We need an alignment collimator for the people who maintain gun sights: a device that clamps to the gun's reference dovetail and shows the sight a distant cross, so the crew can check its reading. Figure on 300 a year, at about 1,200 euros each to make. The rail is steel, a 60 degree dovetail 48 mm across the top, 18 mm high and 80 mm long. It runs parallel to the line of sight and is open at one end. The sight looks along a line 310 mm above the rail's top, over its centreline within 5 mm. Stay within 155 mm along that line and 25 mm above it, and under 1 kg, because it gets carried.

The beam should be at least 15 mm wide, and moving the eye across it mustn't shift the cross by more than 0.5 mrad. Taking the device off and putting it back should repeat to 0.5 mrad. A 10 N touch at sight height mustn't move the cross more than 0.25 mrad. It goes on with a gloved hand and no tools, with 60 N on the thumb at most, and stays put against an 80 N push along the rail at its foot. Crews lose loose bits, so don't give them any.

It lives outdoors from -30 to +50 °C, in rain and dust, and mustn't fog inside. It may sit in a box for two years and then has to work that night without anyone having looked after it. Our workshop will refocus and realign it; they have tubular spanners of 29.8 and 24.2 mm and ordinary hand keys. They also have dry nitrogen at 0.5 bar, on a hose for 8V1 valve stems, if that's any use.

---

**Half a milliradian, 310 mm above the rail**

Everything here is about angle. A sideways shift of a parallel beam does no harm, so I can let the optical axis stand 3 mm off the rail's centreline. A tilt goes straight into the reading. Over a base 62 mm long, 0.5 mrad is only 0.03 mm, about one piece of grit. The base therefore needs long, narrow seats that wipe clean, and a post that hardly bends.

For the post I compare equal weights of aluminium. A 35 mm tube with a 4 mm wall has a section of 390 mm² and a second moment of 47,600 mm⁴. With 10 N at the axis, 293 mm above the base's collar, its end turns by 10 × 293² / (2 × 69,000 × 47,600) = 0.13 mrad. A solid bar of the same section is 22 mm thick and turns about 0.5 mrad, which fails. A steel tube of the same size would be stiffer, but weighs nearly 0.9 kg, which leaves about 0.1 kg for everything else. The aluminium one weighs 0.3 kg.

The body could be cut from one block, but a block of 133 × 78 × 343 mm weighs 9.6 kg and nearly all of it becomes chips. A casting needs tooling and still needs all the boring. The cost target decides for three simple pieces in 6061: a milled base, a sawn length of stock tube and a turned head, TIG welded in a jig and then aged. Welding pulls them out of line, so 0.6 mm stays on the hook and seats until afterwards. One 60 degree cutter then finishes these faces together. What angle error remains is taken out by aiming the cross.

**The lens pair and the cross**

A beam over 15 mm wide, in a head that may rise only 25 mm above the axis, suggests 25 mm lenses in a 38 mm tube. The stop between the lenses is 17 mm. A single lens of about 86 mm focal length at that aperture blurs a point by roughly 0.5 mrad, which is the whole allowance. I use a convex crown (f = 42.6) and a concave flint (f = -71.4), about 6.6 mm apart between principal planes: 1/42.6 - 1/71.4 + 6.6/(42.6 × 71.4) gives f = 86 mm. I estimate their error at 0.1 mrad over the stop.

Temperature takes another share. The 75 mm of aluminium between lenses and cross changes by 75 × 23e-6 × 50 = 0.09 mm at the cold end, or 17 × 0.09 / 86² = 0.2 mrad. That leaves 0.2 mrad for the focus setting, again about 0.09 mm. On a thread of 0.75 mm pitch this is some 40 degrees of turn, easy to hit by hand. So the objective cell screws in the head, with an O-ring sliding in a smooth bore, and a retainer jams against it like a lock nut. Both parts of this thread are hard anodised against galling.

The cross is etched on a 14 mm glass disc, with lines 0.02 mm wide, or 0.23 mrad. Its cell lies against a shoulder with 0.6 mm of room all round, and four M3 set screws push on four flats. Easing one and advancing its opposite moves the cross without any spring. The range is 0.6/86 = 7 mrad each way. Compound then covers the screws.

For light, a battery and lamp would need a compartment, a switch and somebody to change cells, which two years in a box rules out. Daylight through a window fails at night. I choose a sealed tritium capsule behind the cross. It loses about a tenth of its light in two years and half in twelve. It is glass, so it is potted in 1.5 mm of silicone in the rear cap.

**Keeping the inside dry**

O-rings seal the outer lens, the objective cell and the rear cap. The latter two are squeezed from 1.78 to 1.4 mm, or 21%. Sealing alone would trap damp air, so I use the workshop's nitrogen. It enters by an 8V1 valve under the head, passes through slots in the reticle cell and leaves by an M3 bleed screw near the rear. The bore narrows to 18 mm in the middle, which leaves 9 mm of thread under the valve's seat. The space in front of the valve is a dead end, so the workshop has to fill and bleed it several times.

**A clamp for one thumb**

A fixed hook takes one flank of the rail and something must press on the other. A screw knob would do it, but takes more than a turn to clear the rail, and looks the same tight or slack. I use an eccentric cam on a lever. Its flank is slanted like the rail's, so it pulls the base down as well as across.

The cam has a radius of 12.8 mm and an offset of 0.8 mm. At the shut position its slope is 0.73/12.8, or 3.3 degrees. A bonded dry film gives friction of about 0.1, or 5.7 degrees, so the cam stays shut. With 40 N at 35 mm I have 1,400 N·mm. Lift and friction together resist with an arm of about 3 mm, so the cam presses on the flank with roughly 450 N. A wave washer keeps the open lever where it is left.

The lever is investment cast in 420 stainless, since its upright paddle, thin arm and lobe would take much milling. Only the cam and pivot are machined before hardening. It turns on a shouldered screw, whose nut draws the shoulder tight against the lug and is locked by a cotter pin.

The cells, rings, spacer and cap are turned from aluminium, which at 300 a year needs no tooling. The cap is painted outside; the rest are black anodised. Two aluminium plates are screwed behind the column, with a foil between them. Glass, lamp, valve, seals, washer, nut and small screws are bought to standard seats.

**Assembly, with the aim last**

The body is welded, aged, finished, anodised and painted before any glass or rubber goes near it. Plates, bleed screw, valve and lever follow. Then the reticle cell goes in from the rear with its retainer and set screws, and the lit cap closes that end. The objective goes in from the front, is focused and locked. Aiming comes after focusing, because locking can shift the cell. Nothing is tightened after the aim; the set screws are only sealed over.

**Against the brief**

- Length 137 mm of 155, 19.2 mm of 25 above the axis, axis 310 mm above the rail as asked and 3 mm of 5 off centre: met.
- Mass about 0.8 kg of 1 kg (column 0.3, head 0.2, base 0.15, all else under 0.2): met.
- Beam 17 mm, at least 15 asked: met.
- Shift across the beam: 0.1 mrad from the lenses and 0.2 from cold, plus the focus setting. To be tested.
- Repeat on the rail: to be tested.
- 10 N touch: 0.13 mrad from the column alone. The clamp and base add to it, so to be tested.
- Clamping by thumb, up to 60 N: to be tested with gloves.
- 80 N along the rail: with about 450 N on the hook and 350 N on the seats, friction of 0.15 holds 0.15 × 800 = 120 N. I don't count the cam, since a push one way tends to open it. To be tested.
- No loose parts for the crew: met. The lever is pinned and the valve cap is on a strap.
- Rain, dust and fogging: seals are sized, but I have no leak rate. To be tested from -30 to +50 °C, the clamp too.
- Light after two years: no upkeep needed; brightness against a daylight scene is to be tested.
- Workshop tools: the 29.8 mm spanner turns retainer and objective cell, a 1.5 mm hex key the set screws: met for focus and aim. Opening the rear cap also needs a pin spanner, and the bleed screw a screwdriver. Neither is on your list, so I have to ask whether the workshop has them.
- Cost: not costed against the 1,200 euros; that needs quotes for 300 a year. The welded stock tube, turned rings and cast lever serve it.

Some weak spots stay open. If the dry film wears off, on a dry rail the hook must be pressed home by hand or the base sits askew, which can break the 0.5 mrad. A wear test must come before release, and if the film fails it, the cam needs a more lasting facing. A knock at the head works on a 310 mm lever, so the reading should be taken again after one. The pivot nut's slot may not meet the pin hole within its 4 to 8 N·m. Then the fitter tries another nut, and never backs off below 4 N·m, which could free the shoulder, or tightens on, because the screw's 4.6 mm neck could yield. Thin shims under the nut should cure this, but aren't in the model yet.

design.py (build123d, millimetres) builds the pieces and their assembly, and ends with product, the parts list, where each made piece names the folder of its shop programs. Its other words: bodies: what moves as one, the first standing still; joins: how the copies of a body hold; joints: a tree, each at 0 in the pose drawn; after: joints that move first; holds_by: the pair that keeps a setting, or hand, or load; flexible: thin and springy; stops: copies that meet at the end of a range; order: each copy with the way it comes from, and how far; show: about six seconds of the product at work; stands: false if it is held, hung or bolted down; mounted: what a wall, door or bench holds; comes_out: pulls right out; slings: cloth or cord fast to two bodies; in_place: wound, tied or threaded where it sits; yearly: how many are made in a year; spec: the ratings, loads, sizes and flows of such a product.

FILE: design.py
"""Optical alignment device: a sealed collimator on a post that clamps to a dovetail rail."""
from math import acos, atan2, cos, degrees, hypot, radians, sin, sqrt, tan

from build123d import *


AXIS_Z = 324  # height of the optical axis
EDGE = 0.3  # broken edges
FINE = 0.75  # pitch of the threads in the head

# Base. Hook, seats and cam mate with a 60 degree dovetail rail.
BASE_L, BASE_H, BASE_R, TOP_R = 62, 27, 2, 1.5
HOOK_SIDE, LUG_SIDE = -35.5, 22.5
RAIL_W, FLANK = 48, 60  # width across the rail's top
SEAT_Z, SEAT_RELIEF, HOOK_Y = 14, 1.5, -27
RELIEF_Y = (-20, 8)
CORNER_W, CORNER_DEPTH = 2, 1  # slot in the hook's corner, for grit and the rail's edge
PAD_L, PAD_H, HOOK_LAND = 12, 2.5, 1.5
COLLAR_D, COLLAR_H, COLLAR_TAPER = 41.5, 4, 30
SOCKET_D, SOCKET_Z = 35.2, 22
PIVOT_Y, PIVOT_HOLE = 33, 8  # hole reamed in the lug
LUG_R, LUG_TOP, LUG_BLEND = 9.5, 24, 8.5
LUG_FOOT = LUG_R * sqrt(2) + PIVOT_Y - LUG_SIDE  # where its 45 degree flanks meet the base
SLANT = 1 / tan(radians(FLANK))
HOOK_TIP = HOOK_Y + (SEAT_Z - PAD_H - HOOK_LAND) * SLANT

# Lever, measured from its pivot and the top of its hub. A bonded dry film (friction 0.1) lets its cam slip on a dry rail.
LEVER_POSE = -9
LEVER_SHUT = 25  # on the rail: here the thumb's push also draws the hook home
WAVE_BORE, WAVE_D, WAVE_T = 12.2, 18, 0.2  # wave washer, keeps the open lever where it is left
WAVE_GAP = 0.8  # its working height: 1.4 free, so it presses with 25 N
LEVER_Z = SEAT_Z - WAVE_GAP
HUB_R, HUB_T, HUB_HOLE = 9.5, 7, 12
LOBE_L, LOBE_BACK, LOBE_FRONT, LOBE_BLEND = 18, 12, 4, 30  # the cam runs on past shut, to take up 1 mm of play
CAM_OFFSET, CAM_LAND = 0.8, 3  # slope under 4 degrees, so it locks itself
CAM_R = PIVOT_Y - HOOK_Y - RAIL_W + WAVE_GAP * SLANT + CAM_OFFSET * sin(radians(LEVER_SHUT))  # tight on the rail
ARM_T, ARM_L, ARM_ROOT, ARM_END, ROOT_R = 3, 46.5, 5, 2.6, 0.6
PADDLE_T, PADDLE_R, PADDLE_EDGE = 3.5, 1.5, 1
PADDLE_ROOT, PADDLE_KNEE, PADDLE_PEAK, PADDLE_TIP = 14, 5.5, (20.5, 18), (45.5, 13)
HEEL = (PADDLE_T / 2 - PADDLE_EDGE, PADDLE_ROOT + PADDLE_EDGE)  # the rounded edge that stops on the lug
SWING = 45 + degrees(acos((LUG_R + PADDLE_EDGE) / hypot(*HEEL)) - atan2(*HEEL))

# Pivot: a shouldered screw with a 1/4-20 UNC end, slotted nut and 1.6 mm cotter pin
PIVOT_D, PIVOT_PITCH, PIVOT_L, PIVOT_BEVEL = 6.35, 1.27, 25.7, 0.8
JOURNAL_D, JOURNAL_L = 11.88, HUB_T + WAVE_GAP  # the lever turns on it, and the nut draws its shoulder tight on the lug
SHANK_D, SHANK_L, NECK_D, NECK_L = 7.94, 15.8, 4.6, 2  # a close fit in the anodised lug
PIVOT_HEAD_D, PIVOT_HEAD_H, KEY_AF, KEY_DEPTH, KEY_PILOT, PILOT_DEPTH = 17, 5, 4, 2.8, 4.1, 3.8
NUT_AF, NUT_H, NUT_SLOT, NUT_SLOT_DEPTH = 11.1, 5.6, 1.8, 2.4
COTTER_D, COTTER_HOLE, COTTER_Z = 1.4, 1.6, 28.8

# Column, and the labels behind it: height of the middle, height, degrees of wrap, thickness
COLUMN_D, COLUMN_WALL, EAR_DROP = 35, 4, 9
COLUMN_L = AXIS_Z - SOCKET_Z - EAR_DROP
ID_PLATE, DATA_PLATE, FOIL = (147, 56, 80, 0.5), (253, 32, 64, 0.5), (206, 34, 52, 0.3)
LABEL_R, PLATE_MARGIN, PLATE_HOLE, LOCK_T = 2, 4, 2.6, 0.4
PLATE_SCREW_D, PLATE_SCREW_PITCH, PLATE_SCREW_L = 2.18, 0.454, 4.8  # No. 2-56 UNC; their holes vent the column for welding
PLATE_SCREW_Z = [z + side * (h / 2 - PLATE_MARGIN) for z, h, *_ in (ID_PLATE, DATA_PLATE) for side in (-1, 1)]
DECAL = (-20, 76, 90, 0.2)  # on the head: middle, length, wrap, thickness

# Head, along x from the column's axis. Angles run from the top toward the decal's side.
HEAD_D, FRONT, REAR = 38, -63, 69.5
HOOD_D, HOOD_END = 34, -48
CELL_THREAD, CELL_THREAD_END, RELIEF_W, RELIEF_OVER = 33, -37.5, 1.5, 0.4
SEAL_BORE, SEAL_END, LEAD_IN, LEAD_IN_D = 31.3, -18, 1, 32.2  # size 024 O-ring
MAIN_BORE, MAIN_END, BAFFLE_D, SHOULDER = 25, 8, 18, 41
RETICLE_BORE, RING_THREAD, RING_THREAD_END = 26.2, 27, 49.5
BLEED_BORE, BLEED_END, CAP_THREAD, CAP_THREAD_END = 29.2, 56, 30, 60.5
GLAND_D, GLAND_L, GLAND_LEAD = 34.3, 2.5, 0.5  # size 026 O-ring
SET_X, SET_D, SET_L, SET_ANGLES = 46, 3, 6, (0, 90, 180, 270)
SET_PLUG_L, BOND_PLUG_L = 2.1, 2.9  # compound over the set screws and in the cell's bond holes
PORT_SEAT = 18  # spot faces, from the axis
BLEED_X, BLEED_ANGLE, BLEED_D, BLEED_PITCH, BLEED_L, BLEED_SPOT = 58, 120, 3, 0.5, 4, 8
BLEED_SEAL_T = 0.5
VALVE_X, VALVE_ANGLE, VALVE_SPOT = 27, 158, 10

# Objective cell, from its front face
CELL_X, CELL_L, CELL_D, CELL_THREAD_L, APERTURE = -43, 22, 31.2, 4.5, 22
RUN_OUT, GROOVE_D, GROOVE_Z, GROOVE_W, CORD = 1.6, 28.5, 9.2, 2.4, 1.78  # the O-ring seals ahead of the bond holes
LENS_D, LENS_BORE, LENS_BORE_Z, LENS_LEAD, LENS_SEAT, LENS_CLEAR = 25, 25.1, 6, 0.2, 16.5, 21
BOND_HOLE, BOND_Z = 3.2, 14.3  # compound goes through these to the inner lens's rim
SPOT_D, SPOT_W, SPOT_ARC = 26, 1.5, 40  # four spots of it lie in a groove round the outer lens's rim
CROWN_R, CROWN_EDGE, FLINT_R, FLINT_EDGE = 22, 2, (51, 500), 4  # f = 86; parallel within 0.1 mrad over the stop
SPACER_D, SPACER_L, STOP_D = 24.9, 1.5, 17  # the spacer's bore is the aperture stop
LENS_CORD, LENS_SQUEEZED, NOSE_L = 1.5, 1.2, 1.3  # the lens ring's nose wedges its O-ring between the convex face and the bore
FLINT_Z = LENS_SEAT - FLINT_EDGE
SPACER_Z = FLINT_Z - SPACER_L
CROWN_Z = SPACER_Z - CROWN_EDGE
NOTCH_W, NOTCH_DEPTH, FOCUS_IN = 2.5, 1.5, 1.5

# Threaded rings: thread, bore, length of thread, diameter and length of the nose
OBJECTIVE_RETAINER = (CELL_THREAD, 28, 4, 0, 0)  # takes the 29.8 tubular spanner
RETICLE_RETAINER = (RING_THREAD, 23, 4, 0, 0)  # takes the 24.2 tubular spanner
LENS_RING = (RING_THREAD, LENS_CLEAR, 5, SPACER_D, NOSE_L)  # seats on the cell's step
RETICLE_THREAD, RETICLE_PITCH = 16, 0.5
RETICLE_RING = (RETICLE_THREAD, 11, 3, 14, 1.2)

# Reticle cell, from its slotted face
RETICLE_CELL_D, RETICLE_CELL_AF, RETICLE_CELL_L, FIELD_D = 25, 21.5, 10, 5
SLIDE_BEVEL = 0.5  # on the sliding face's rim: clears the round corner of the head's shoulder as the aim is set
RETICLE_D, RETICLE_T, RETICLE_SEAT, POCKET_D, POCKET_L = 14, 2.5, 3, 14.1, 1.8
LINE_W = 0.02

# Light cap, from the face that seats on the head
CAP_T, CAP_BEVEL = 4.5, 0.8
CAP_SEAL_D, CAP_SEAL_L, CAP_NECK_D, CAP_SPIGOT_L = 31.5, 2.3, 28.8, 8
CAP_NOSE_D, CAP_NOSE_L, LAMP_D, LAMP_L = 20, 16, 12, 10
POTTING_T, WINDOW_D = 1.5, 8  # silicone cushions the lamp all round, and laps over its face
LAMP_POCKET, LAMP_DEPTH = LAMP_D + 2 * POTTING_T, LAMP_L + 2 * POTTING_T
ANCHOR_D, ANCHOR_Z, ANCHOR_W = 17, 2, 1.5  # the groove that keys the silicone in
PIN_HOLE, PIN_DEPTH, PIN_SPAN = 3, 2.5, 24  # for a pin spanner

# Purge valve, from the stem's seat: 0.305-32 (8V1) cap
PORT_THREAD, VALVE_THREAD, VALVE_PITCH, VALVE_AF, VALVE_NECK = 7.94, 7.75, 0.794, 11.1, 9.6
STEM_IN, STEM_NECK, STEM_HEX, STEM_L, STEM_BORE = 8.5, 2, 3, 19, 4.6
CORE_THREAD, CORE_PITCH, CORE_Z, CORE_LIFT = 5.2, 0.705, 10, 1.5
VALVE_CAP_Z, VALVE_CAP_L, VALVE_LIP, VALVE_GROOVE = 8, 15, 1.5, 1.2
STRAP_T, STRAP_W, STRAP_L, EYE_D, EYE_HOLE = 0.8, 6, 22, 13.5, 9.8
STRAP_Z = STEM_NECK - STRAP_T
STRAP_R = (VALVE_CAP_Z + VALVE_LIP + VALVE_GROOVE - STRAP_T - STEM_NECK) / 2  # inside of the loop


def section(*points, plane=Plane.XZ):
    """A closed outline; on the XZ plane its points are (x, z), to be revolved or extruded."""
    with BuildSketch(plane) as sketch:
        with BuildLine():
            Polyline(*points, close=True)
        make_face()
    return sketch.sketch


def rod(d, start, end, mode=Mode.ADD):
    """A round length along z."""
    with Locations((0, 0, (start + end) / 2)):
        Cylinder(d / 2, abs(end - start), mode=mode)


def hexagon(af, start, end, mode=Mode.ADD):
    """A hexagonal length along z."""
    with BuildSketch(Plane.XY.offset(start)) as sketch:
        RegularPolygon(af / 2, 6, major_radius=False)
    extrude(sketch.sketch, end - start, mode=mode)


def slots(width, depth, z, count=1):
    """Slots right across the end face at z."""
    with Locations(*[Pos(0, 0, z) * Rot(Z=180 / count * i) for i in range(count)]):
        Box(HEAD_D, width, 2 * depth, mode=Mode.SUBTRACT)


def radial(x, angle, r):
    """A place on the head, its z pointing outward."""
    return Pos(x, 0, 0) * Rot(X=angle) * Pos(0, 0, r)


def make_base():
    with BuildPart() as base:
        with BuildSketch():
            with Locations((0, (HOOK_SIDE + LUG_SIDE) / 2)):
                RectangleRounded(BASE_L, LUG_SIDE - HOOK_SIDE, BASE_R)
        extrude(amount=BASE_H)
        fillet(base.edges().group_by(Axis.Z)[-1], TOP_R)
        with BuildSketch() as lug:
            Polygon((-LUG_FOOT, LUG_SIDE), (LUG_FOOT, LUG_SIDE), (0, LUG_SIDE + LUG_FOOT), align=None)
            fillet(lug.vertices().sort_by(Axis.Y)[-1], LUG_R)
        extrude(amount=LUG_TOP)
        fillet([e for e in base.edges().filter_by(Axis.Z) if abs(abs(e.center().X) - LUG_FOOT) < 0.01], LUG_BLEND)
        with BuildSketch(Plane.XY.offset(BASE_H)):
            Circle(COLLAR_D / 2)
        extrude(amount=COLLAR_H, taper=COLLAR_TAPER)
        rod(SOCKET_D, SOCKET_Z, BASE_H + COLLAR_H, Mode.SUBTRACT)
        (left, right), roof, far = RELIEF_Y, SEAT_Z + SEAT_RELIEF, PIVOT_Y + LUG_R
        channel = section((HOOK_TIP - PAD_H, 0), (HOOK_TIP, PAD_H), (HOOK_TIP, PAD_H + HOOK_LAND), (HOOK_Y, SEAT_Z),
                          (left, SEAT_Z), (left, roof), (right, roof), (right + SEAT_RELIEF, SEAT_Z),
                          (far, SEAT_Z), (far, 0), plane=Plane.YZ)
        extrude(channel, BASE_L, both=True, mode=Mode.SUBTRACT)
        gap = BASE_L / 2 - PAD_L  # half the width between the two pads under the hook
        extrude(section((-gap, 0), (PAD_H - gap, PAD_H), (gap - PAD_H, PAD_H), (gap, 0)),
                BASE_L, both=True, mode=Mode.SUBTRACT)
        with BuildSketch(Plane.YZ):
            with Locations(Pos(HOOK_Y, SEAT_Z) * Rot(Z=-FLANK / 2) * Pos(-CORNER_DEPTH, 0)):
                Rectangle(2 * CORNER_W, CORNER_W, align=(Align.MIN, Align.CENTER))
        extrude(amount=BASE_L, both=True, mode=Mode.SUBTRACT)
        with Locations((0, PIVOT_Y, LUG_TOP)):
            Hole(PIVOT_HOLE / 2)
    return base.part


def make_column():
    with BuildPart() as column:
        with BuildSketch():
            Circle(COLUMN_D / 2)
            Circle(COLUMN_D / 2 - COLUMN_WALL, mode=Mode.SUBTRACT)
        extrude(amount=COLUMN_L)
        with Locations((0, 0, AXIS_Z - SOCKET_Z)):  # saddle
            Cylinder(HEAD_D / 2, 2 * COLUMN_D, rotation=(0, 90, 0), mode=Mode.SUBTRACT)
        with Locations(*[Pos(0, COLUMN_D / 2, z - SOCKET_Z) * Rot(X=-90) for z in PLATE_SCREW_Z]):
            Hole(PLATE_SCREW_D / 2, 2 * COLUMN_WALL)
    return column.part


def make_head():
    r, relief, gland = HEAD_D / 2, (CELL_THREAD + RELIEF_OVER) / 2, REAR - GLAND_L
    mouth = CELL_THREAD_END + RELIEF_W
    with BuildPart() as head:
        revolve(section(
            (FRONT, HOOD_D / 2), (HOOD_END, HOOD_D / 2), (HOOD_END, CELL_THREAD / 2),
            (CELL_THREAD_END, CELL_THREAD / 2), (CELL_THREAD_END, relief), (mouth, relief),
            (mouth, LEAD_IN_D / 2), (mouth + LEAD_IN, SEAL_BORE / 2), (SEAL_END, SEAL_BORE / 2),
            (SEAL_END, MAIN_BORE / 2), (MAIN_END, MAIN_BORE / 2), (MAIN_END, BAFFLE_D / 2), (SHOULDER, BAFFLE_D / 2),
            (SHOULDER, RETICLE_BORE / 2), (RING_THREAD_END, RETICLE_BORE / 2), (RING_THREAD_END, RING_THREAD / 2),
            (BLEED_END, RING_THREAD / 2), (BLEED_END, BLEED_BORE / 2), (CAP_THREAD_END, BLEED_BORE / 2),
            (CAP_THREAD_END, CAP_THREAD / 2), (gland, CAP_THREAD / 2), (gland, GLAND_D / 2),
            (REAR - GLAND_LEAD, GLAND_D / 2), (REAR, GLAND_D / 2 + GLAND_LEAD), (REAR, r), (FRONT, r)), Axis.X)
        ends = head.edges().filter_by(GeomType.CIRCLE).group_by(Axis.X)
        chamfer([*ends[0], ends[-1].sort_by(SortBy.RADIUS)[-1]], EDGE)
        with Locations(*[radial(SET_X, angle, r) for angle in SET_ANGLES]):
            Hole(SET_D / 2, r / 2)
        with Locations(radial(BLEED_X, BLEED_ANGLE, r)):
            CounterBoreHole(BLEED_D / 2, BLEED_SPOT / 2, r - PORT_SEAT, r)
        with Locations(radial(VALVE_X, VALVE_ANGLE, r)):
            CounterBoreHole(PORT_THREAD / 2, VALVE_SPOT / 2, r - PORT_SEAT, r)
    return head.part


def make_lever(stock=0):
    """With stock on the cam and no hole, it is the casting."""
    r_top = CAM_R + stock
    r_foot = r_top + (HUB_T - CAM_LAND) * SLANT
    blend = radians(LOBE_BLEND)
    with BuildPart() as lever:
        cam = Plane.XZ.shift_origin((CAM_OFFSET, 0, 0))
        revolve(section((0, 0), (r_top, 0), (r_foot, CAM_LAND - HUB_T), (r_foot, -HUB_T), (0, -HUB_T), plane=cam),
                Axis(cam.origin, (0, 0, 1)))
        with BuildSketch():  # the lobe fans out from the hub
            Polygon((-LOBE_BACK, -LOBE_L), (LOBE_L, -LOBE_L), (LOBE_L, -LOBE_FRONT), (HUB_R * cos(blend), HUB_R * sin(blend)),
                    (-HUB_R, 0), align=None)
            Circle(HUB_R)
        extrude(amount=-HUB_T, mode=Mode.INTERSECT)
        with BuildSketch() as arm:  # it passes under the lug
            Polygon((-ARM_ROOT, 0), (ARM_ROOT, 0), (ARM_END, ARM_L), (-ARM_END, ARM_L), align=None)
            fillet(arm.vertices().group_by(Axis.Y)[-1], PADDLE_R)
        extrude(amount=-ARM_T)
        fillet([e for e in lever.edges().filter_by(GeomType.CIRCLE).filter_by_position(Axis.Z, -ARM_T, -ARM_T)
                if e.radius > PADDLE_R + 1], ROOT_R)
        with BuildSketch(Plane.YZ) as paddle:
            Polygon((PADDLE_ROOT, 0), (PADDLE_TIP[0], 0), PADDLE_TIP, PADDLE_PEAK, (PADDLE_ROOT, PADDLE_KNEE), align=None)
            fillet(paddle.vertices().sort_by(Axis.Y)[2:], PADDLE_R)
        extrude(amount=PADDLE_T / 2, both=True)
        fillet([e for e in lever.edges() if e.center().Z > 1 and abs(e.center().X) > 1], PADDLE_EDGE)
        fillet(lever.faces().filter_by(Plane.XY).filter_by_position(Axis.Z, 0, 0)[0].inner_wires()[0].edges(), ROOT_R)
        if not stock:
            Hole(HUB_HOLE / 2)
    return lever.part


def make_pivot_screw():
    with BuildPart() as screw:
        rod(PIVOT_HEAD_D, 0, PIVOT_HEAD_H)
        rod(JOURNAL_D, -JOURNAL_L, 0)
        rod(SHANK_D, -SHANK_L, -JOURNAL_L)
        rod(NECK_D, -SHANK_L - NECK_L, -SHANK_L)
        rod(PIVOT_D, -PIVOT_L, -SHANK_L - NECK_L)
        ends = screw.edges().group_by(Axis.Z)
        chamfer(ends[0] + ends[-1], PIVOT_BEVEL)
        rod(KEY_PILOT, PIVOT_HEAD_H - PILOT_DEPTH, PIVOT_HEAD_H, Mode.SUBTRACT)
        hexagon(KEY_AF, PIVOT_HEAD_H - KEY_DEPTH, PIVOT_HEAD_H, Mode.SUBTRACT)
        with Locations((0, 0, LEVER_Z - HUB_T - COTTER_Z)):
            Cylinder(COTTER_HOLE / 2, 2 * PIVOT_D, rotation=(0, 90, 0), mode=Mode.SUBTRACT)
    return screw.part


def make_objective_cell():
    r, relief = CELL_D / 2, (RING_THREAD + RELIEF_OVER) / 2
    with BuildPart() as cell:
        revolve(section(
            (RING_THREAD / 2, 0), (CELL_THREAD / 2, 0), (CELL_THREAD / 2, CELL_THREAD_L), (r, CELL_THREAD_L + RUN_OUT),
            (r, GROOVE_Z), (GROOVE_D / 2, GROOVE_Z), (GROOVE_D / 2, GROOVE_Z + GROOVE_W), (r, GROOVE_Z + GROOVE_W),
            (r, CELL_L - EDGE), (r - EDGE, CELL_L), (APERTURE / 2, CELL_L), (APERTURE / 2, LENS_SEAT),
            (LENS_BORE / 2, LENS_SEAT), (LENS_BORE / 2, LENS_BORE_Z + LENS_LEAD), (LENS_BORE / 2 + LENS_LEAD, LENS_BORE_Z),
            (relief, LENS_BORE_Z), (relief, LENS_BORE_Z - RELIEF_W), (RING_THREAD / 2, LENS_BORE_Z - RELIEF_W)), Axis.Z)
        rod(SPOT_D, SPACER_Z - SPOT_W, SPACER_Z, Mode.SUBTRACT)
        slots(NOTCH_W, NOTCH_DEPTH, 0)
        with Locations((0, 0, BOND_Z)):
            for turn in ((90, 0, 0), (0, 90, 0)):
                Cylinder(BOND_HOLE / 2, HEAD_D, rotation=turn, mode=Mode.SUBTRACT)
    return cell.part


def threaded_ring(thread, bore, length, nose_d, nose_l):
    """Its notched face lies on z = 0."""
    with BuildPart() as ring:
        rod(thread, 0, length)
        if nose_l:
            rod(nose_d, length, length + nose_l)
        Hole(bore / 2)
        slots(NOTCH_W, NOTCH_DEPTH, 0)
    return ring.part


def make_objective_retainer():
    return threaded_ring(*OBJECTIVE_RETAINER)


def make_reticle_retainer():
    return threaded_ring(*RETICLE_RETAINER)


def make_lens_ring():
    return threaded_ring(*LENS_RING)


def make_reticle_ring():
    return threaded_ring(*RETICLE_RING)


def make_lens_spacer():
    with BuildPart() as spacer:
        rod(SPACER_D, 0, SPACER_L)
        Hole(STOP_D / 2)
    return spacer.part


def make_reticle_cell():
    step = RETICLE_SEAT + POCKET_L
    with BuildPart() as cell:
        rod(RETICLE_CELL_D, 0, RETICLE_CELL_L)
        chamfer(cell.edges().group_by(Axis.Z)[0], SLIDE_BEVEL)
        with BuildSketch():
            Rectangle(RETICLE_CELL_AF, RETICLE_CELL_AF)
        extrude(amount=RETICLE_CELL_L, mode=Mode.INTERSECT)
        Hole(FIELD_D / 2)
        rod(POCKET_D, RETICLE_SEAT, step, Mode.SUBTRACT)
        rod(RETICLE_THREAD + RELIEF_OVER, step, step + RELIEF_W, Mode.SUBTRACT)
        rod(RETICLE_THREAD, step, RETICLE_CELL_L, Mode.SUBTRACT)
        slots(NOTCH_W, NOTCH_DEPTH, 0, 2)  # the purge gas passes here
    return cell.part


def lamp_pocket():
    with BuildPart() as pocket:
        rod(LAMP_POCKET, 0, LAMP_DEPTH)
        rod(ANCHOR_D, ANCHOR_Z, ANCHOR_Z + ANCHOR_W)
    return pocket.part


def make_light_cap():
    with BuildPart() as cap:
        rod(HEAD_D, 0, CAP_T)
        chamfer(cap.edges().group_by(Axis.Z)[-1], CAP_BEVEL)
        rod(CAP_SEAL_D, -CAP_SEAL_L, 0)
        rod(CAP_NECK_D, -CAP_SEAL_L - RELIEF_W, -CAP_SEAL_L)
        rod(CAP_THREAD, -CAP_SPIGOT_L, -CAP_SEAL_L - RELIEF_W)
        rod(CAP_NOSE_D, -CAP_NOSE_L, -CAP_SPIGOT_L)
        add(Pos(0, 0, -CAP_NOSE_L) * lamp_pocket(), mode=Mode.SUBTRACT)
        with Locations((0, 0, CAP_T)), GridLocations(PIN_SPAN, 0, 2, 1):
            Hole(PIN_HOLE / 2, PIN_DEPTH)
    return cap.part

def label(tube_d, sizes, screwed=False):
    """A sheet rolled round the z axis, starting at +x."""
    _, height, wrap, t = sizes
    with BuildPart() as sheet:
        with BuildSketch(Plane.XZ):
            with Locations(((tube_d + t) / 2, 0)):
                Rectangle(t, height)
        revolve(axis=Axis.Z, revolution_arc=wrap)
        fillet(sheet.edges().group_by(SortBy.LENGTH)[0], LABEL_R)
        if screwed:
            with Locations(*[Rot(Z=wrap / 2) * Pos(tube_d / 2, 0, side * (height / 2 - PLATE_MARGIN)) * Rot(Y=90)
                             for side in (-1, 1)]):
                Hole(PLATE_HOLE / 2, 2 * t)
    return sheet.part


def make_identification_plate():
    return label(COLUMN_D, ID_PLATE, screwed=True)


def make_data_plate():
    return label(COLUMN_D, DATA_PLATE, screwed=True)


def make_instruction_foil():
    return label(COLUMN_D, FOIL)


def make_decal():
    return label(HEAD_D, DECAL)


def make_strap():
    middle = STRAP_T + STRAP_R
    with BuildPart() as strap:
        with BuildSketch(Plane.XZ):
            with Locations((0, middle)):
                SlotCenterToCenter(2 * STRAP_L, 2 * middle)
                SlotCenterToCenter(2 * STRAP_L, 2 * STRAP_R, mode=Mode.SUBTRACT)
            split(bisect_by=Plane.YZ)
        extrude(amount=STRAP_W / 2, both=True)
        for z in (0, middle + STRAP_R):
            rod(EYE_D, z, z + STRAP_T)
        Hole(EYE_HOLE / 2)
    return strap.part


# Bought parts

def make_outer_lens():
    with BuildPart() as lens:
        with Locations((0, 0, sqrt(CROWN_R ** 2 - (LENS_D / 2) ** 2))):
            Sphere(CROWN_R)
        rod(LENS_D, -CROWN_R, CROWN_EDGE, Mode.INTERSECT)
        chamfer(lens.edges().group_by(Axis.Z)[-1], LENS_LEAD)
    return lens.part


def make_inner_lens():
    with BuildPart() as lens:
        rod(LENS_D, 0, FLINT_EDGE)
        chamfer(lens.edges().filter_by(GeomType.CIRCLE), EDGE)
        for r, z, way in ((FLINT_R[0], 0, -1), (FLINT_R[1], FLINT_EDGE, 1)):
            with Locations((0, 0, z + way * sqrt(r ** 2 - (LENS_CLEAR / 2) ** 2))):
                Sphere(r, mode=Mode.SUBTRACT)
    return lens.part


def make_reticle():
    with BuildPart() as reticle:
        rod(RETICLE_D, 0, RETICLE_T)
        chamfer(reticle.edges().filter_by(GeomType.CIRCLE), EDGE)
        with PolarLocations(0, 2, 45, 180):  # the etched cross
            Box(FIELD_D, LINE_W, LINE_W, mode=Mode.SUBTRACT)
    return reticle.part


def make_lamp():
    with BuildPart() as lamp:
        rod(LAMP_D, 0, LAMP_L)
        fillet(lamp.edges().sort_by(Axis.Z)[0], 1)
    return lamp.part


def make_lamp_potting():
    with BuildPart() as potting:
        add(lamp_pocket())
        add(Pos(0, 0, POTTING_T) * make_lamp(), mode=Mode.SUBTRACT)
        rod(WINDOW_D, 0, POTTING_T, Mode.SUBTRACT)
    return potting.part


def make_bond_spot():
    with BuildPart() as spot:
        revolve(section((LENS_D / 2, 0), (SPOT_D / 2, 0), (SPOT_D / 2, SPOT_W), (LENS_D / 2, SPOT_W)), Axis.Z, SPOT_ARC)
    return spot.part


def make_wave_washer():
    wave = (WAVE_GAP - WAVE_T) / 2
    with BuildPart() as ring:
        rims = [Edge.make_spline([(d / 2 * cos(a), d / 2 * sin(a), wave + wave * cos(3 * a))
                                  for a in map(radians, range(0, 360, 10))], periodic=True) for d in (WAVE_BORE, WAVE_D)]
        extrude(Face.make_surface_from_curves(*rims), WAVE_T, dir=(0, 0, 1))
    return ring.part


def o_ring(bore, cord):
    with BuildPart() as ring:
        Torus((bore + cord) / 2, cord / 2)
    return ring.part


def plug(d, length):
    with BuildPart() as compound:
        rod(d, 0, length)
    return compound.part


def washer(bore, d, t):
    with BuildPart() as ring:
        rod(d, 0, t)
        Hole(bore / 2)
    return ring.part


def slotted_screw(d, length, head_d, head_h):
    with BuildPart() as screw:
        rod(head_d, 0, head_h)
        fillet(screw.edges().sort_by(Axis.Z)[-1], head_h / 2)
        slots(d / 4, head_h / 2, head_h)
        rod(d, -length, 0)
    return screw.part


def make_set_screw():
    with BuildPart() as screw:
        rod(SET_D, -SET_L, 0)
        chamfer(screw.edges().sort_by(Axis.Z)[0], 0.35)
        hexagon(1.5, -1.6, 0, Mode.SUBTRACT)
    return screw.part


def make_slotted_nut():
    with BuildPart() as nut:
        hexagon(NUT_AF, 0, NUT_H)
        Hole(PIVOT_D / 2)
        with Locations((0, 0, NUT_H)), PolarLocations(0, 3, 30, 180):
            Box(2 * NUT_AF, NUT_SLOT, 2 * NUT_SLOT_DEPTH, mode=Mode.SUBTRACT)
    return nut.part


def make_cotter_pin():
    """Along x: the eye stands in a slot of the nut; one leg is bent up the screw, the other down the nut."""
    # Its half-round wire is drawn as one shank with square bends
    near, far, wire = PIVOT_D / 2 + 0.1, NUT_AF / 2 + 0.1, COTTER_D / 2
    with BuildPart() as pin:
        with Locations((-near - 1.5, 0, 0)):
            Torus(1.1, 0.4, rotation=(90, 0, 0))
        Cylinder(wire, 2 * (near + wire), rotation=(0, 90, 0))
        legs = section((near, -wire), (far, -wire), (far, -4), (far + wire, -4), (far + wire, 0), (near + wire, 0),
                       (near + wire, 3), (near, 3))
        extrude(legs, wire - 0.1, both=True)
    return pin.part


def make_valve_stem():
    with BuildPart() as stem:
        rod(PORT_THREAD, -STEM_IN, 0)
        rod(VALVE_NECK, 0, STEM_NECK)
        hexagon(VALVE_AF, STEM_NECK, STEM_NECK + STEM_HEX)
        rod(VALVE_THREAD, STEM_NECK + STEM_HEX, STEM_L)
        Hole(STEM_BORE / 2)
        rod(CORE_THREAD, CORE_Z, STEM_L, Mode.SUBTRACT)
    return stem.part


def make_valve_core():
    with BuildPart() as core:
        rod(CORE_THREAD, 0, 4)
        rod(STEM_BORE, -6, 0)
        with Locations((0, 0, 5)):  # the bridge that guides the pin
            Box(4.2, 1.8, 2)
        rod(2.8, -6, 5, Mode.SUBTRACT)
        Hole(0.55)
    return core.part


def make_core_pin():
    with BuildPart() as pin:
        rod(3.4, -7.5, -6)  # poppet
        rod(1, -6, 6 + CORE_LIFT)
        rod(1.8, 6 + CORE_LIFT, 7 + CORE_LIFT)
    return pin.part


def make_valve_cap():
    groove_end = VALVE_LIP + VALVE_GROOVE
    with BuildPart() as cap:
        hexagon(VALVE_AF, groove_end, VALVE_CAP_L)
        revolve(section((0, 0), (VALVE_AF, 0), (VALVE_AF, VALVE_CAP_L - 7), (VALVE_AF - 7, VALVE_CAP_L), (0, VALVE_CAP_L)),
                Axis.Z, mode=Mode.INTERSECT)
        rod(VALVE_NECK, VALVE_LIP, groove_end)
        rod(VALVE_NECK + 1, 0, VALVE_LIP)
        rod(VALVE_THREAD, 0, STEM_L - VALVE_CAP_Z, Mode.SUBTRACT)
    return cap.part


# Places
HEAD = Pos(0, 0, AXIS_Z)
PIVOT = Pos(0, PIVOT_Y, 0)
BLEED = HEAD * radial(BLEED_X, BLEED_ANGLE, PORT_SEAT)
VALVE = HEAD * radial(VALVE_X, VALVE_ANGLE, PORT_SEAT)


def on_axis(x, way=1):
    """On the optical axis, z toward the rear (1) or the front (-1)."""
    return HEAD * Pos(x, 0, 0) * Rot(Y=90 * way)


def on_column(sizes):
    return Pos(0, 0, sizes[0]) * Rot(Z=90 - sizes[2] / 2)


def ring_length(sizes):
    return sizes[2] + sizes[4]


if __name__ == "__main__":
    set_screw, lock_washer = make_set_screw(), washer(2.3, 4.9, LOCK_T)
    plate_screw = slotted_screw(PLATE_SCREW_D, PLATE_SCREW_L, 4.2, 1.5)
    on_plates = [Pos(0, COLUMN_D / 2 + ID_PLATE[3], z) * Rot(X=-90) for z in PLATE_SCREW_Z]
    reticle_x, set_top = SHOULDER + RETICLE_SEAT, RETICLE_CELL_AF / 2 + SET_L
    set_plug, bond_plug, bond_spot = plug(SET_D, SET_PLUG_L), plug(BOND_HOLE, BOND_PLUG_L), make_bond_spot()
    nose_x = CELL_X + LENS_BORE_Z + NOSE_L
    assembly = Compound(children=[
        make_base(),  # Base-1
        Pos(0, 0, SOCKET_Z) * make_column(),  # Column-1
        HEAD * make_head(),  # Head-1
        PIVOT * Pos(0, 0, LEVER_Z) * Rot(Z=LEVER_POSE) * make_lever(),  # Lever-1
        PIVOT * Pos(0, 0, LEVER_Z) * make_wave_washer(),  # Wave washer-1
        PIVOT * Pos(0, 0, LEVER_Z - HUB_T) * Rot(X=180) * make_pivot_screw(),  # Pivot screw-1
        PIVOT * Pos(0, 0, LUG_TOP) * Rot(Z=30) * make_slotted_nut(),  # Slotted nut-1
        PIVOT * Pos(0, 0, COTTER_Z) * make_cotter_pin(),  # Cotter pin-1
        on_axis(CELL_X) * make_objective_cell(),  # Objective cell-1
        on_axis(CELL_X + FLINT_Z) * make_inner_lens(),  # Inner lens-1
        on_axis(CELL_X + SPACER_Z) * make_lens_spacer(),  # Lens spacer-1
        on_axis(CELL_X + CROWN_Z) * make_outer_lens(),  # Outer lens-1
        on_axis(nose_x + LENS_SQUEEZED / 2) * o_ring(22.5, LENS_CORD),  # Lens O-ring-1
        on_axis(nose_x - ring_length(LENS_RING)) * make_lens_ring(),  # Lens ring-1
        on_axis(CELL_X + GROOVE_Z + GROOVE_W / 2) * o_ring(28.3, CORD),  # Cell O-ring-1
        on_axis(CELL_X - ring_length(OBJECTIVE_RETAINER)) * make_objective_retainer(),  # Objective retainer-1
        on_axis(SHOULDER) * make_reticle_cell(),  # Reticle cell-1
        on_axis(reticle_x) * make_reticle(),  # Reticle-1
        on_axis(reticle_x + RETICLE_T + ring_length(RETICLE_RING), -1) * make_reticle_ring(),  # Reticle ring-1
        on_axis(SHOULDER + RETICLE_CELL_L + ring_length(RETICLE_RETAINER), -1) * make_reticle_retainer(),  # Reticle retainer-1
        *[HEAD * radial(SET_X, a, set_top) * set_screw for a in SET_ANGLES],  # Set screw
        *[HEAD * radial(SET_X, a, set_top) * set_plug for a in SET_ANGLES],  # Set screw plug
        *[HEAD * radial(CELL_X + BOND_Z, a, LENS_D / 2) * bond_plug for a in SET_ANGLES],  # Bond plug
        *[on_axis(CELL_X + SPACER_Z - SPOT_W) * Rot(Z=a) * bond_spot for a in SET_ANGLES],  # Bond spot
        on_axis(REAR) * make_light_cap(),  # Light cap-1
        on_axis(REAR - CAP_NOSE_L + POTTING_T) * make_lamp(),  # Lamp-1
        on_axis(REAR - CAP_NOSE_L) * make_lamp_potting(),  # Lamp potting-1
        on_axis(REAR - GLAND_L / 2) * o_ring(31.47, CORD),  # Cap O-ring-1
        BLEED * washer(3.2, 7, BLEED_SEAL_T),  # Bleed washer-1
        BLEED * Pos(0, 0, BLEED_SEAL_T) * slotted_screw(BLEED_D, BLEED_L, 6, 1.8),  # Bleed screw-1
        VALVE * make_valve_stem(),  # Valve stem-1
        VALVE * Pos(0, 0, CORE_Z) * make_valve_core(),  # Valve core-1
        VALVE * Pos(0, 0, CORE_Z) * make_core_pin(),  # Core pin-1
        VALVE * Pos(0, 0, VALVE_CAP_Z) * make_valve_cap(),  # Valve cap-1
        VALVE * Pos(0, 0, STRAP_Z) * make_strap(),  # Strap-1
        on_axis(DECAL[0]) * Rot(Z=180) * make_decal(),  # Decal-1
        on_column(ID_PLATE) * make_identification_plate(),  # Identification plate-1
        on_column(DATA_PLATE) * make_data_plate(),  # Data plate-1
        on_column(FOIL) * make_instruction_foil(),  # Instruction foil-1
        *[place * lock_washer for place in on_plates],  # Lock washer
        *[place * Pos(0, 0, LOCK_T) * plate_screw for place in on_plates],  # Plate screw
    ])


def thread(male, d, pitch, start, end, axis=(0, 0, 1)):
    return {"male": male, "d": d, "pitch": pitch, "from": [start * a for a in axis], "to": [end * a for a in axis]}


def made(folder, finish, material="aluminium 6061-T6", *threads):
    return {"folder": folder, "material": material, "finish": finish, "threads": list(threads)}


def bought(name, material, finish, *threads):
    return {"bought": name, "material": material, "finish": finish, "threads": list(threads)}


def put(copies, way, travel):
    return {"put": copies.split(", "), "from": list(way), "travel": travel}


def along(place, z):
    return list((place * Pos(0, 0, z)).position)


ALU, STEEL, GREEN, BLACK = "aluminium 6061-T6", "stainless steel 304", "#6b7554 paint", "black anodised aluminium"
UP, DOWN, BACK, FORE, AFT = (0, 0, 1), (0, 0, -1), (0, 1, 0), (-1, 0, 0), (1, 0, 0)
VALVE_WAY, BLEED_WAY = (along(Rot(X=angle), 1) for angle in (VALVE_ANGLE, BLEED_ANGLE))
CORE = "valve core 5V1, short, spring-closed, nitrile seat"
COMPOUND = "black catalyst-cured compound A-A-59293, poured in place"
SET_PLUGS, BOND_PLUGS, BOND_SPOTS = ([f"{name}-{i}" for i in (1, 2, 3, 4)] for name in ("Set screw plug", "Bond plug", "Bond spot"))
RETAINER_OFF = 360 * (CELL_X - FRONT + 1) / FINE  # right out of the hood, so that the spanner reaches the cell
CELL_OFF = 360 * (CELL_X + CELL_THREAD_L - HOOD_END + 1) / FINE
CAP_OFF = round(360 * (STEM_L - VALVE_CAP_Z + 1) / VALVE_PITCH)
BLEED_OFF = 360 * (BLEED_L + 1) / BLEED_PITCH

product = {
    "name": "Optical alignment device",
    "yearly": 300,
    "pieces": {
        "Base": made("base", GREEN),
        "Column": made("column", GREEN),
        "Head": made("head", GREEN, ALU,
                     thread(False, CELL_THREAD, FINE, HOOD_END, CELL_THREAD_END, AFT),
                     thread(False, RING_THREAD, FINE, RING_THREAD_END, BLEED_END, AFT),
                     thread(False, CAP_THREAD, FINE, CAP_THREAD_END, REAR - GLAND_L, AFT)) | {"inside": BLACK},
        "Lever": made("lever", "dark grey steel", "stainless steel 420"),
        "Pivot screw": made("pivot_screw", "stainless steel", "stainless steel 420",
                            thread(True, PIVOT_D, PIVOT_PITCH, -SHANK_L - NECK_L, -PIVOT_L)),
        "Objective cell": made("objective_cell", BLACK, ALU, thread(True, CELL_THREAD, FINE, 0, CELL_THREAD_L),
                               thread(False, RING_THREAD, FINE, 0, LENS_BORE_Z - RELIEF_W)),
        "Lens spacer": made("lens_spacer", BLACK),
        "Lens ring": made("lens_ring", BLACK, ALU, thread(True, RING_THREAD, FINE, 0, LENS_RING[2])),
        "Objective retainer": made("objective_retainer", BLACK, ALU, thread(True, CELL_THREAD, FINE, 0, OBJECTIVE_RETAINER[2])),
        "Reticle cell": made("reticle_cell", BLACK, ALU, thread(False, RETICLE_THREAD, RETICLE_PITCH,
                                                               RETICLE_SEAT + POCKET_L + RELIEF_W, RETICLE_CELL_L)),
        "Reticle ring": made("reticle_ring", BLACK, ALU, thread(True, RETICLE_THREAD, RETICLE_PITCH, 0, RETICLE_RING[2])),
        "Reticle retainer": made("reticle_retainer", BLACK, ALU, thread(True, RING_THREAD, FINE, 0, RETICLE_RETAINER[2])),
        "Light cap": made("light_cap", GREEN, ALU, thread(True, CAP_THREAD, FINE, -CAP_SPIGOT_L, -CAP_SEAL_L - RELIEF_W)),
        "Strap": made("strap", "black plastic", "PP") | {"flexible": True},
        "Decal": made("decal", "#d8d8cc plastic", "PET"),
        "Identification plate": made("identification_plate", "aluminium", "aluminium 5052-H32"),
        "Data plate": made("data_plate", "aluminium", "aluminium 5052-H32"),
        "Instruction foil": made("instruction_foil", "aluminium", "aluminium 1050-H14"),
        "Outer lens": bought("plano-convex lens 25 mm, R 22, crown glass n 1.517, rim 2 +-0.05, coated", "glass", "clear glass"),
        "Inner lens": bought("biconcave lens 25 mm, R 51 and 500, flint glass n 1.648, rim 4 +-0.05, coated", "glass", "clear glass"),
        "Reticle": bought("etched glass reticle 14 x 2.5, cross line", "glass", "clear glass"),
        "Lamp": bought("sealed self-luminous tritium lamp capsule 12 x 10, green, needs no supply", "glass", "#b8f0b0 plastic"),
        "Lens O-ring": {"bought": "ORING 22.5x1.5", "material": "rubber NBR"},
        "Cell O-ring": {"bought": "ORING 28.3x1.78", "material": "rubber NBR"},
        "Cap O-ring": {"bought": "ORING 31.47x1.78", "material": "rubber NBR"},
        "Set screw plug": bought(COMPOUND, "rubber", "black rubber"),
        "Bond plug": bought(COMPOUND, "rubber", "black rubber"),
        "Bond spot": bought(COMPOUND, "rubber", "black rubber"),
        "Lamp potting": bought("soft clear silicone potting compound, poured in place on primer", "silicone", "clear"),
        "Bleed washer": {"bought": "NYLON M3"},
        "Set screw": {"bought": "ISO4026 M3x6", "material": STEEL},
        "Wave washer": bought("wave spring washer 12 x 18 x 0.2, for 12 mm shaft, 25 N", "stainless spring steel 301",
                              "stainless steel") | {"flexible": True},
        "Slotted nut": bought("slotted hex nut 1/4-20, MS35692", STEEL, "stainless steel",
                              thread(False, PIVOT_D, PIVOT_PITCH, 0, NUT_H)),
        "Cotter pin": bought("opened split pin ISO1234 1.6 x 10", STEEL, "stainless steel") | {"flexible": True},
        "Plate screw": bought("slotted pan head screw No. 2-56 x 3/16 in", STEEL, "stainless steel",
                              thread(True, PLATE_SCREW_D, PLATE_SCREW_PITCH, 0, -PLATE_SCREW_L)),
        "Lock washer": bought("internal-tooth lock washer No. 2, MS35333", STEEL, "stainless steel"),  # teeth left off
        "Bleed screw": bought("slotted pan head machine screw M3 x 4", STEEL, "stainless steel",
                              thread(True, BLEED_D, BLEED_PITCH, 0, -BLEED_L)),
        "Valve stem": bought("purge valve stem 8V1, with a 5/16-32 stud", "brass C360", "nickel",
                             thread(True, PORT_THREAD, VALVE_PITCH, 0, -STEM_IN),
                             thread(True, VALVE_THREAD, VALVE_PITCH, STEM_NECK + STEM_HEX, STEM_L),
                             thread(False, CORE_THREAD, CORE_PITCH, CORE_Z, STEM_L)),
        "Valve core": bought(CORE, "brass C360", "nickel", thread(True, CORE_THREAD, CORE_PITCH, 0, 4)),
        "Core pin": bought(CORE, "brass C360", "nickel"),
        "Valve cap": bought("valve cap 8V1 with seal and strap groove", "brass C360", "nickel",
                            thread(False, VALVE_THREAD, VALVE_PITCH, 0, STEM_L - VALVE_CAP_Z)),
    },
    "bodies": {
        "body": ["Base-1"],
        "lever": ["Lever-1"],
        "objective": ["Objective cell-1", "Inner lens-1", "Lens spacer-1", "Outer lens-1", "Lens O-ring-1",
                      "Lens ring-1", "Cell O-ring-1", *BOND_PLUGS, *BOND_SPOTS],
        "retainer": ["Objective retainer-1"],
        "bleed screw": ["Bleed screw-1", "Bleed washer-1"],  # the washer is loose on the screw
        "valve cap": ["Valve cap-1"],
        "core pin": ["Core pin-1"],
    },
    "joins": [
        ["Column-1", "Base-1", "weld"], ["Head-1", "Column-1", "weld"],  # TIG, then aged; the beads are not drawn
        ["Inner lens-1", "Objective cell-1", "glue"], ["Outer lens-1", "Objective cell-1", "glue"],
        ["Reticle-1", "Reticle cell-1", "glue"], ["Lamp-1", "Lamp potting-1", "glue"], ["Lamp potting-1", "Light cap-1", "glue"],
        ["Decal-1", "Head-1", "glue"], ["Instruction foil-1", "Column-1", "glue"],
        ["Valve stem-1", "Head-1", "glue"],  # compound on its thread and seat, which seals and locks it
        *[[name, "Head-1", "glue"] for name in SET_PLUGS], *[[name, "Objective cell-1", "glue"] for name in BOND_PLUGS + BOND_SPOTS],
        # Rings, retainers and light cap are locked by two spots of compound that a repair cuts away: not listed
    ],

    # Aim: before they are plugged, the set screws slide the reticle cell 0.6 (7 mrad) each way; it stands as fixed
    "joints": [
        {"name": "clamp", "type": "hinge", "on": "body", "moves": "lever", "at": along(PIVOT, LEVER_Z), "axis": UP,
         "range": [-SWING - LEVER_POSE, SWING - LEVER_POSE], "holds_by": ["Wave washer-1", "Lever-1"]},
        # On the gun it is the rail that stops the lever at LEVER_SHUT and holds it by the cam's friction
        {"name": "unlock", "type": "screw", "on": "body", "moves": "retainer", "at": along(HEAD, 0), "axis": FORE,
         "pitch": FINE, "range": [0, RETAINER_OFF], "comes_out": True},
        {"name": "focus", "type": "screw", "on": "body", "moves": "objective", "at": along(HEAD, 0), "axis": FORE,
         "pitch": FINE, "range": [-360 * FOCUS_IN / FINE, CELL_OFF], "comes_out": True, "after": {"unlock": RETAINER_OFF},
         "holds_by": ["Objective retainer-1", "Objective cell-1"]},
        {"name": "bleed", "type": "screw", "on": "body", "moves": "bleed screw", "at": along(BLEED, 0), "axis": BLEED_WAY,
         "pitch": BLEED_PITCH, "range": [0, BLEED_OFF], "comes_out": True},
        {"name": "uncap", "type": "screw", "on": "body", "moves": "valve cap", "at": along(VALVE, 0), "axis": VALVE_WAY,
         "pitch": VALVE_PITCH, "range": [0, CAP_OFF], "comes_out": True},
        {"name": "valve", "type": "slide", "on": "body", "moves": "core pin", "at": along(VALVE, CORE_Z), "axis": VALVE_WAY,
         "range": [-CORE_LIFT, 0], "after": {"uncap": CAP_OFF}, "holds_by": ["Core pin-1", "Valve core-1"]},
        # The hose coupling pushes the pin in, and the core's own spring, not drawn, shuts it
    ],
    "stops": [{"joint": "clamp", "at": side * SWING - LEVER_POSE, "between": ["Lever-1", "Base-1"]} for side in (-1, 1)],
    "slings": [["Strap-1", "body", "valve cap"]],  # a plastic tether; the cap turns in its eye
    "order": [
        {"put": ["Base-1"]},
        put("Column-1", UP, 20),
        put("Head-1", UP, 30),
        put("Decal-1", (0, -1, 1), 20),
        put("Identification plate-1, Data plate-1, Instruction foil-1", BACK, 20),
        put("Lock washer-1, Lock washer-2, Lock washer-3, Lock washer-4", BACK, 10),
        put("Plate screw-1, Plate screw-2, Plate screw-3, Plate screw-4", BACK, 15),  # on compound, which seals the column
        {"group": "bleed", "steps": [{"put": ["Bleed screw-1"]}, put("Bleed washer-1", [-w for w in BLEED_WAY], 10)]},
        put("@bleed", BLEED_WAY, 15),
        put("Strap-1", VALVE_WAY, 20),
        put("Valve stem-1", VALVE_WAY, 35),  # the strap's free eye is bent aside for it
        put("Valve core-1, Core pin-1", VALVE_WAY, 25),
        put("Valve cap-1", VALVE_WAY, 20),  # the free eye is first sprung over its lip
        put("Wave washer-1", DOWN, 20),
        put("Lever-1", DOWN, 35),
        put("Pivot screw-1", DOWN, 35),
        put("Slotted nut-1", UP, 15),  # 4 to 8 N m, chosen so that a slot meets the hole
        put("Cotter pin-1", FORE, 25),
        {"group": "reticle", "steps": [{"put": ["Reticle cell-1"]}, put("Reticle-1", AFT, 15), put("Reticle ring-1", AFT, 15)]},
        put("@reticle", AFT, 40),
        put("Reticle retainer-1", AFT, 30),  # only until the end play is gone, so that the cell still slides
        *[put(f"Set screw-{i + 1}", along(Rot(X=a), 1), 15) for i, a in enumerate(SET_ANGLES)],
        {"group": "light", "steps": [
            {"put": ["Light cap-1"]}, put("Lamp-1", FORE, 20),
            {"put": ["Lamp potting-1"], "in_place": "poured"},  # a jig holds the lamp by its window until this has cured
            put("Cap O-ring-1", FORE, 25)]},
        put("@light", AFT, 25),
        {"group": "objective", "steps": [
            {"put": ["Objective cell-1"]},
            *[put(name, FORE, 25) for name in ("Inner lens-1", "Lens spacer-1")],
            {"put": BOND_SPOTS, "in_place": "poured"},
            *[put(name, FORE, 25) for name in ("Outer lens-1", "Lens O-ring-1", "Lens ring-1")],
            {"put": BOND_PLUGS, "in_place": "poured"},
            put("Cell O-ring-1", AFT, 20)]},  # stretched over the cell's end into its open groove
        put("@objective", FORE, 55),
        put("Objective retainer-1", FORE, 30),  # locks the focus
        {"put": SET_PLUGS, "in_place": "poured"},  # the aim is set last, by the lamp's own light, and then sealed
    ],
    "show": [
        {"move": {"clamp": SWING - LEVER_POSE}, "seconds": 2},
        {"move": {"clamp": LEVER_SHUT - LEVER_POSE}, "seconds": 2},
        {"light": True, "seconds": 2},  # the lamp always glows
    ],
    "stands": False,
    "mounted": ["Base-1"],  # clamped to the gun's rail by its own hook and cam
    "spec": {
        "size": [137, None, 343], "grams": 800,
        "loads": [{"joint": "clamp", "newtons": 60}, {"in": "Head-1", "bar": 0.5}],
        "flows": [{"of": "nitrogen", "bar": 0.5, "in": along(VALVE * Pos(1.5, 0, 0), STEM_L - 1), "out": along(BLEED, -2),
                   "open": {"uncap": CAP_OFF, "valve": -CORE_LIFT, "bleed": BLEED_OFF},
                   "shut": {"uncap": CAP_OFF, "valve": 0, "bleed": BLEED_OFF}}],
    },
}
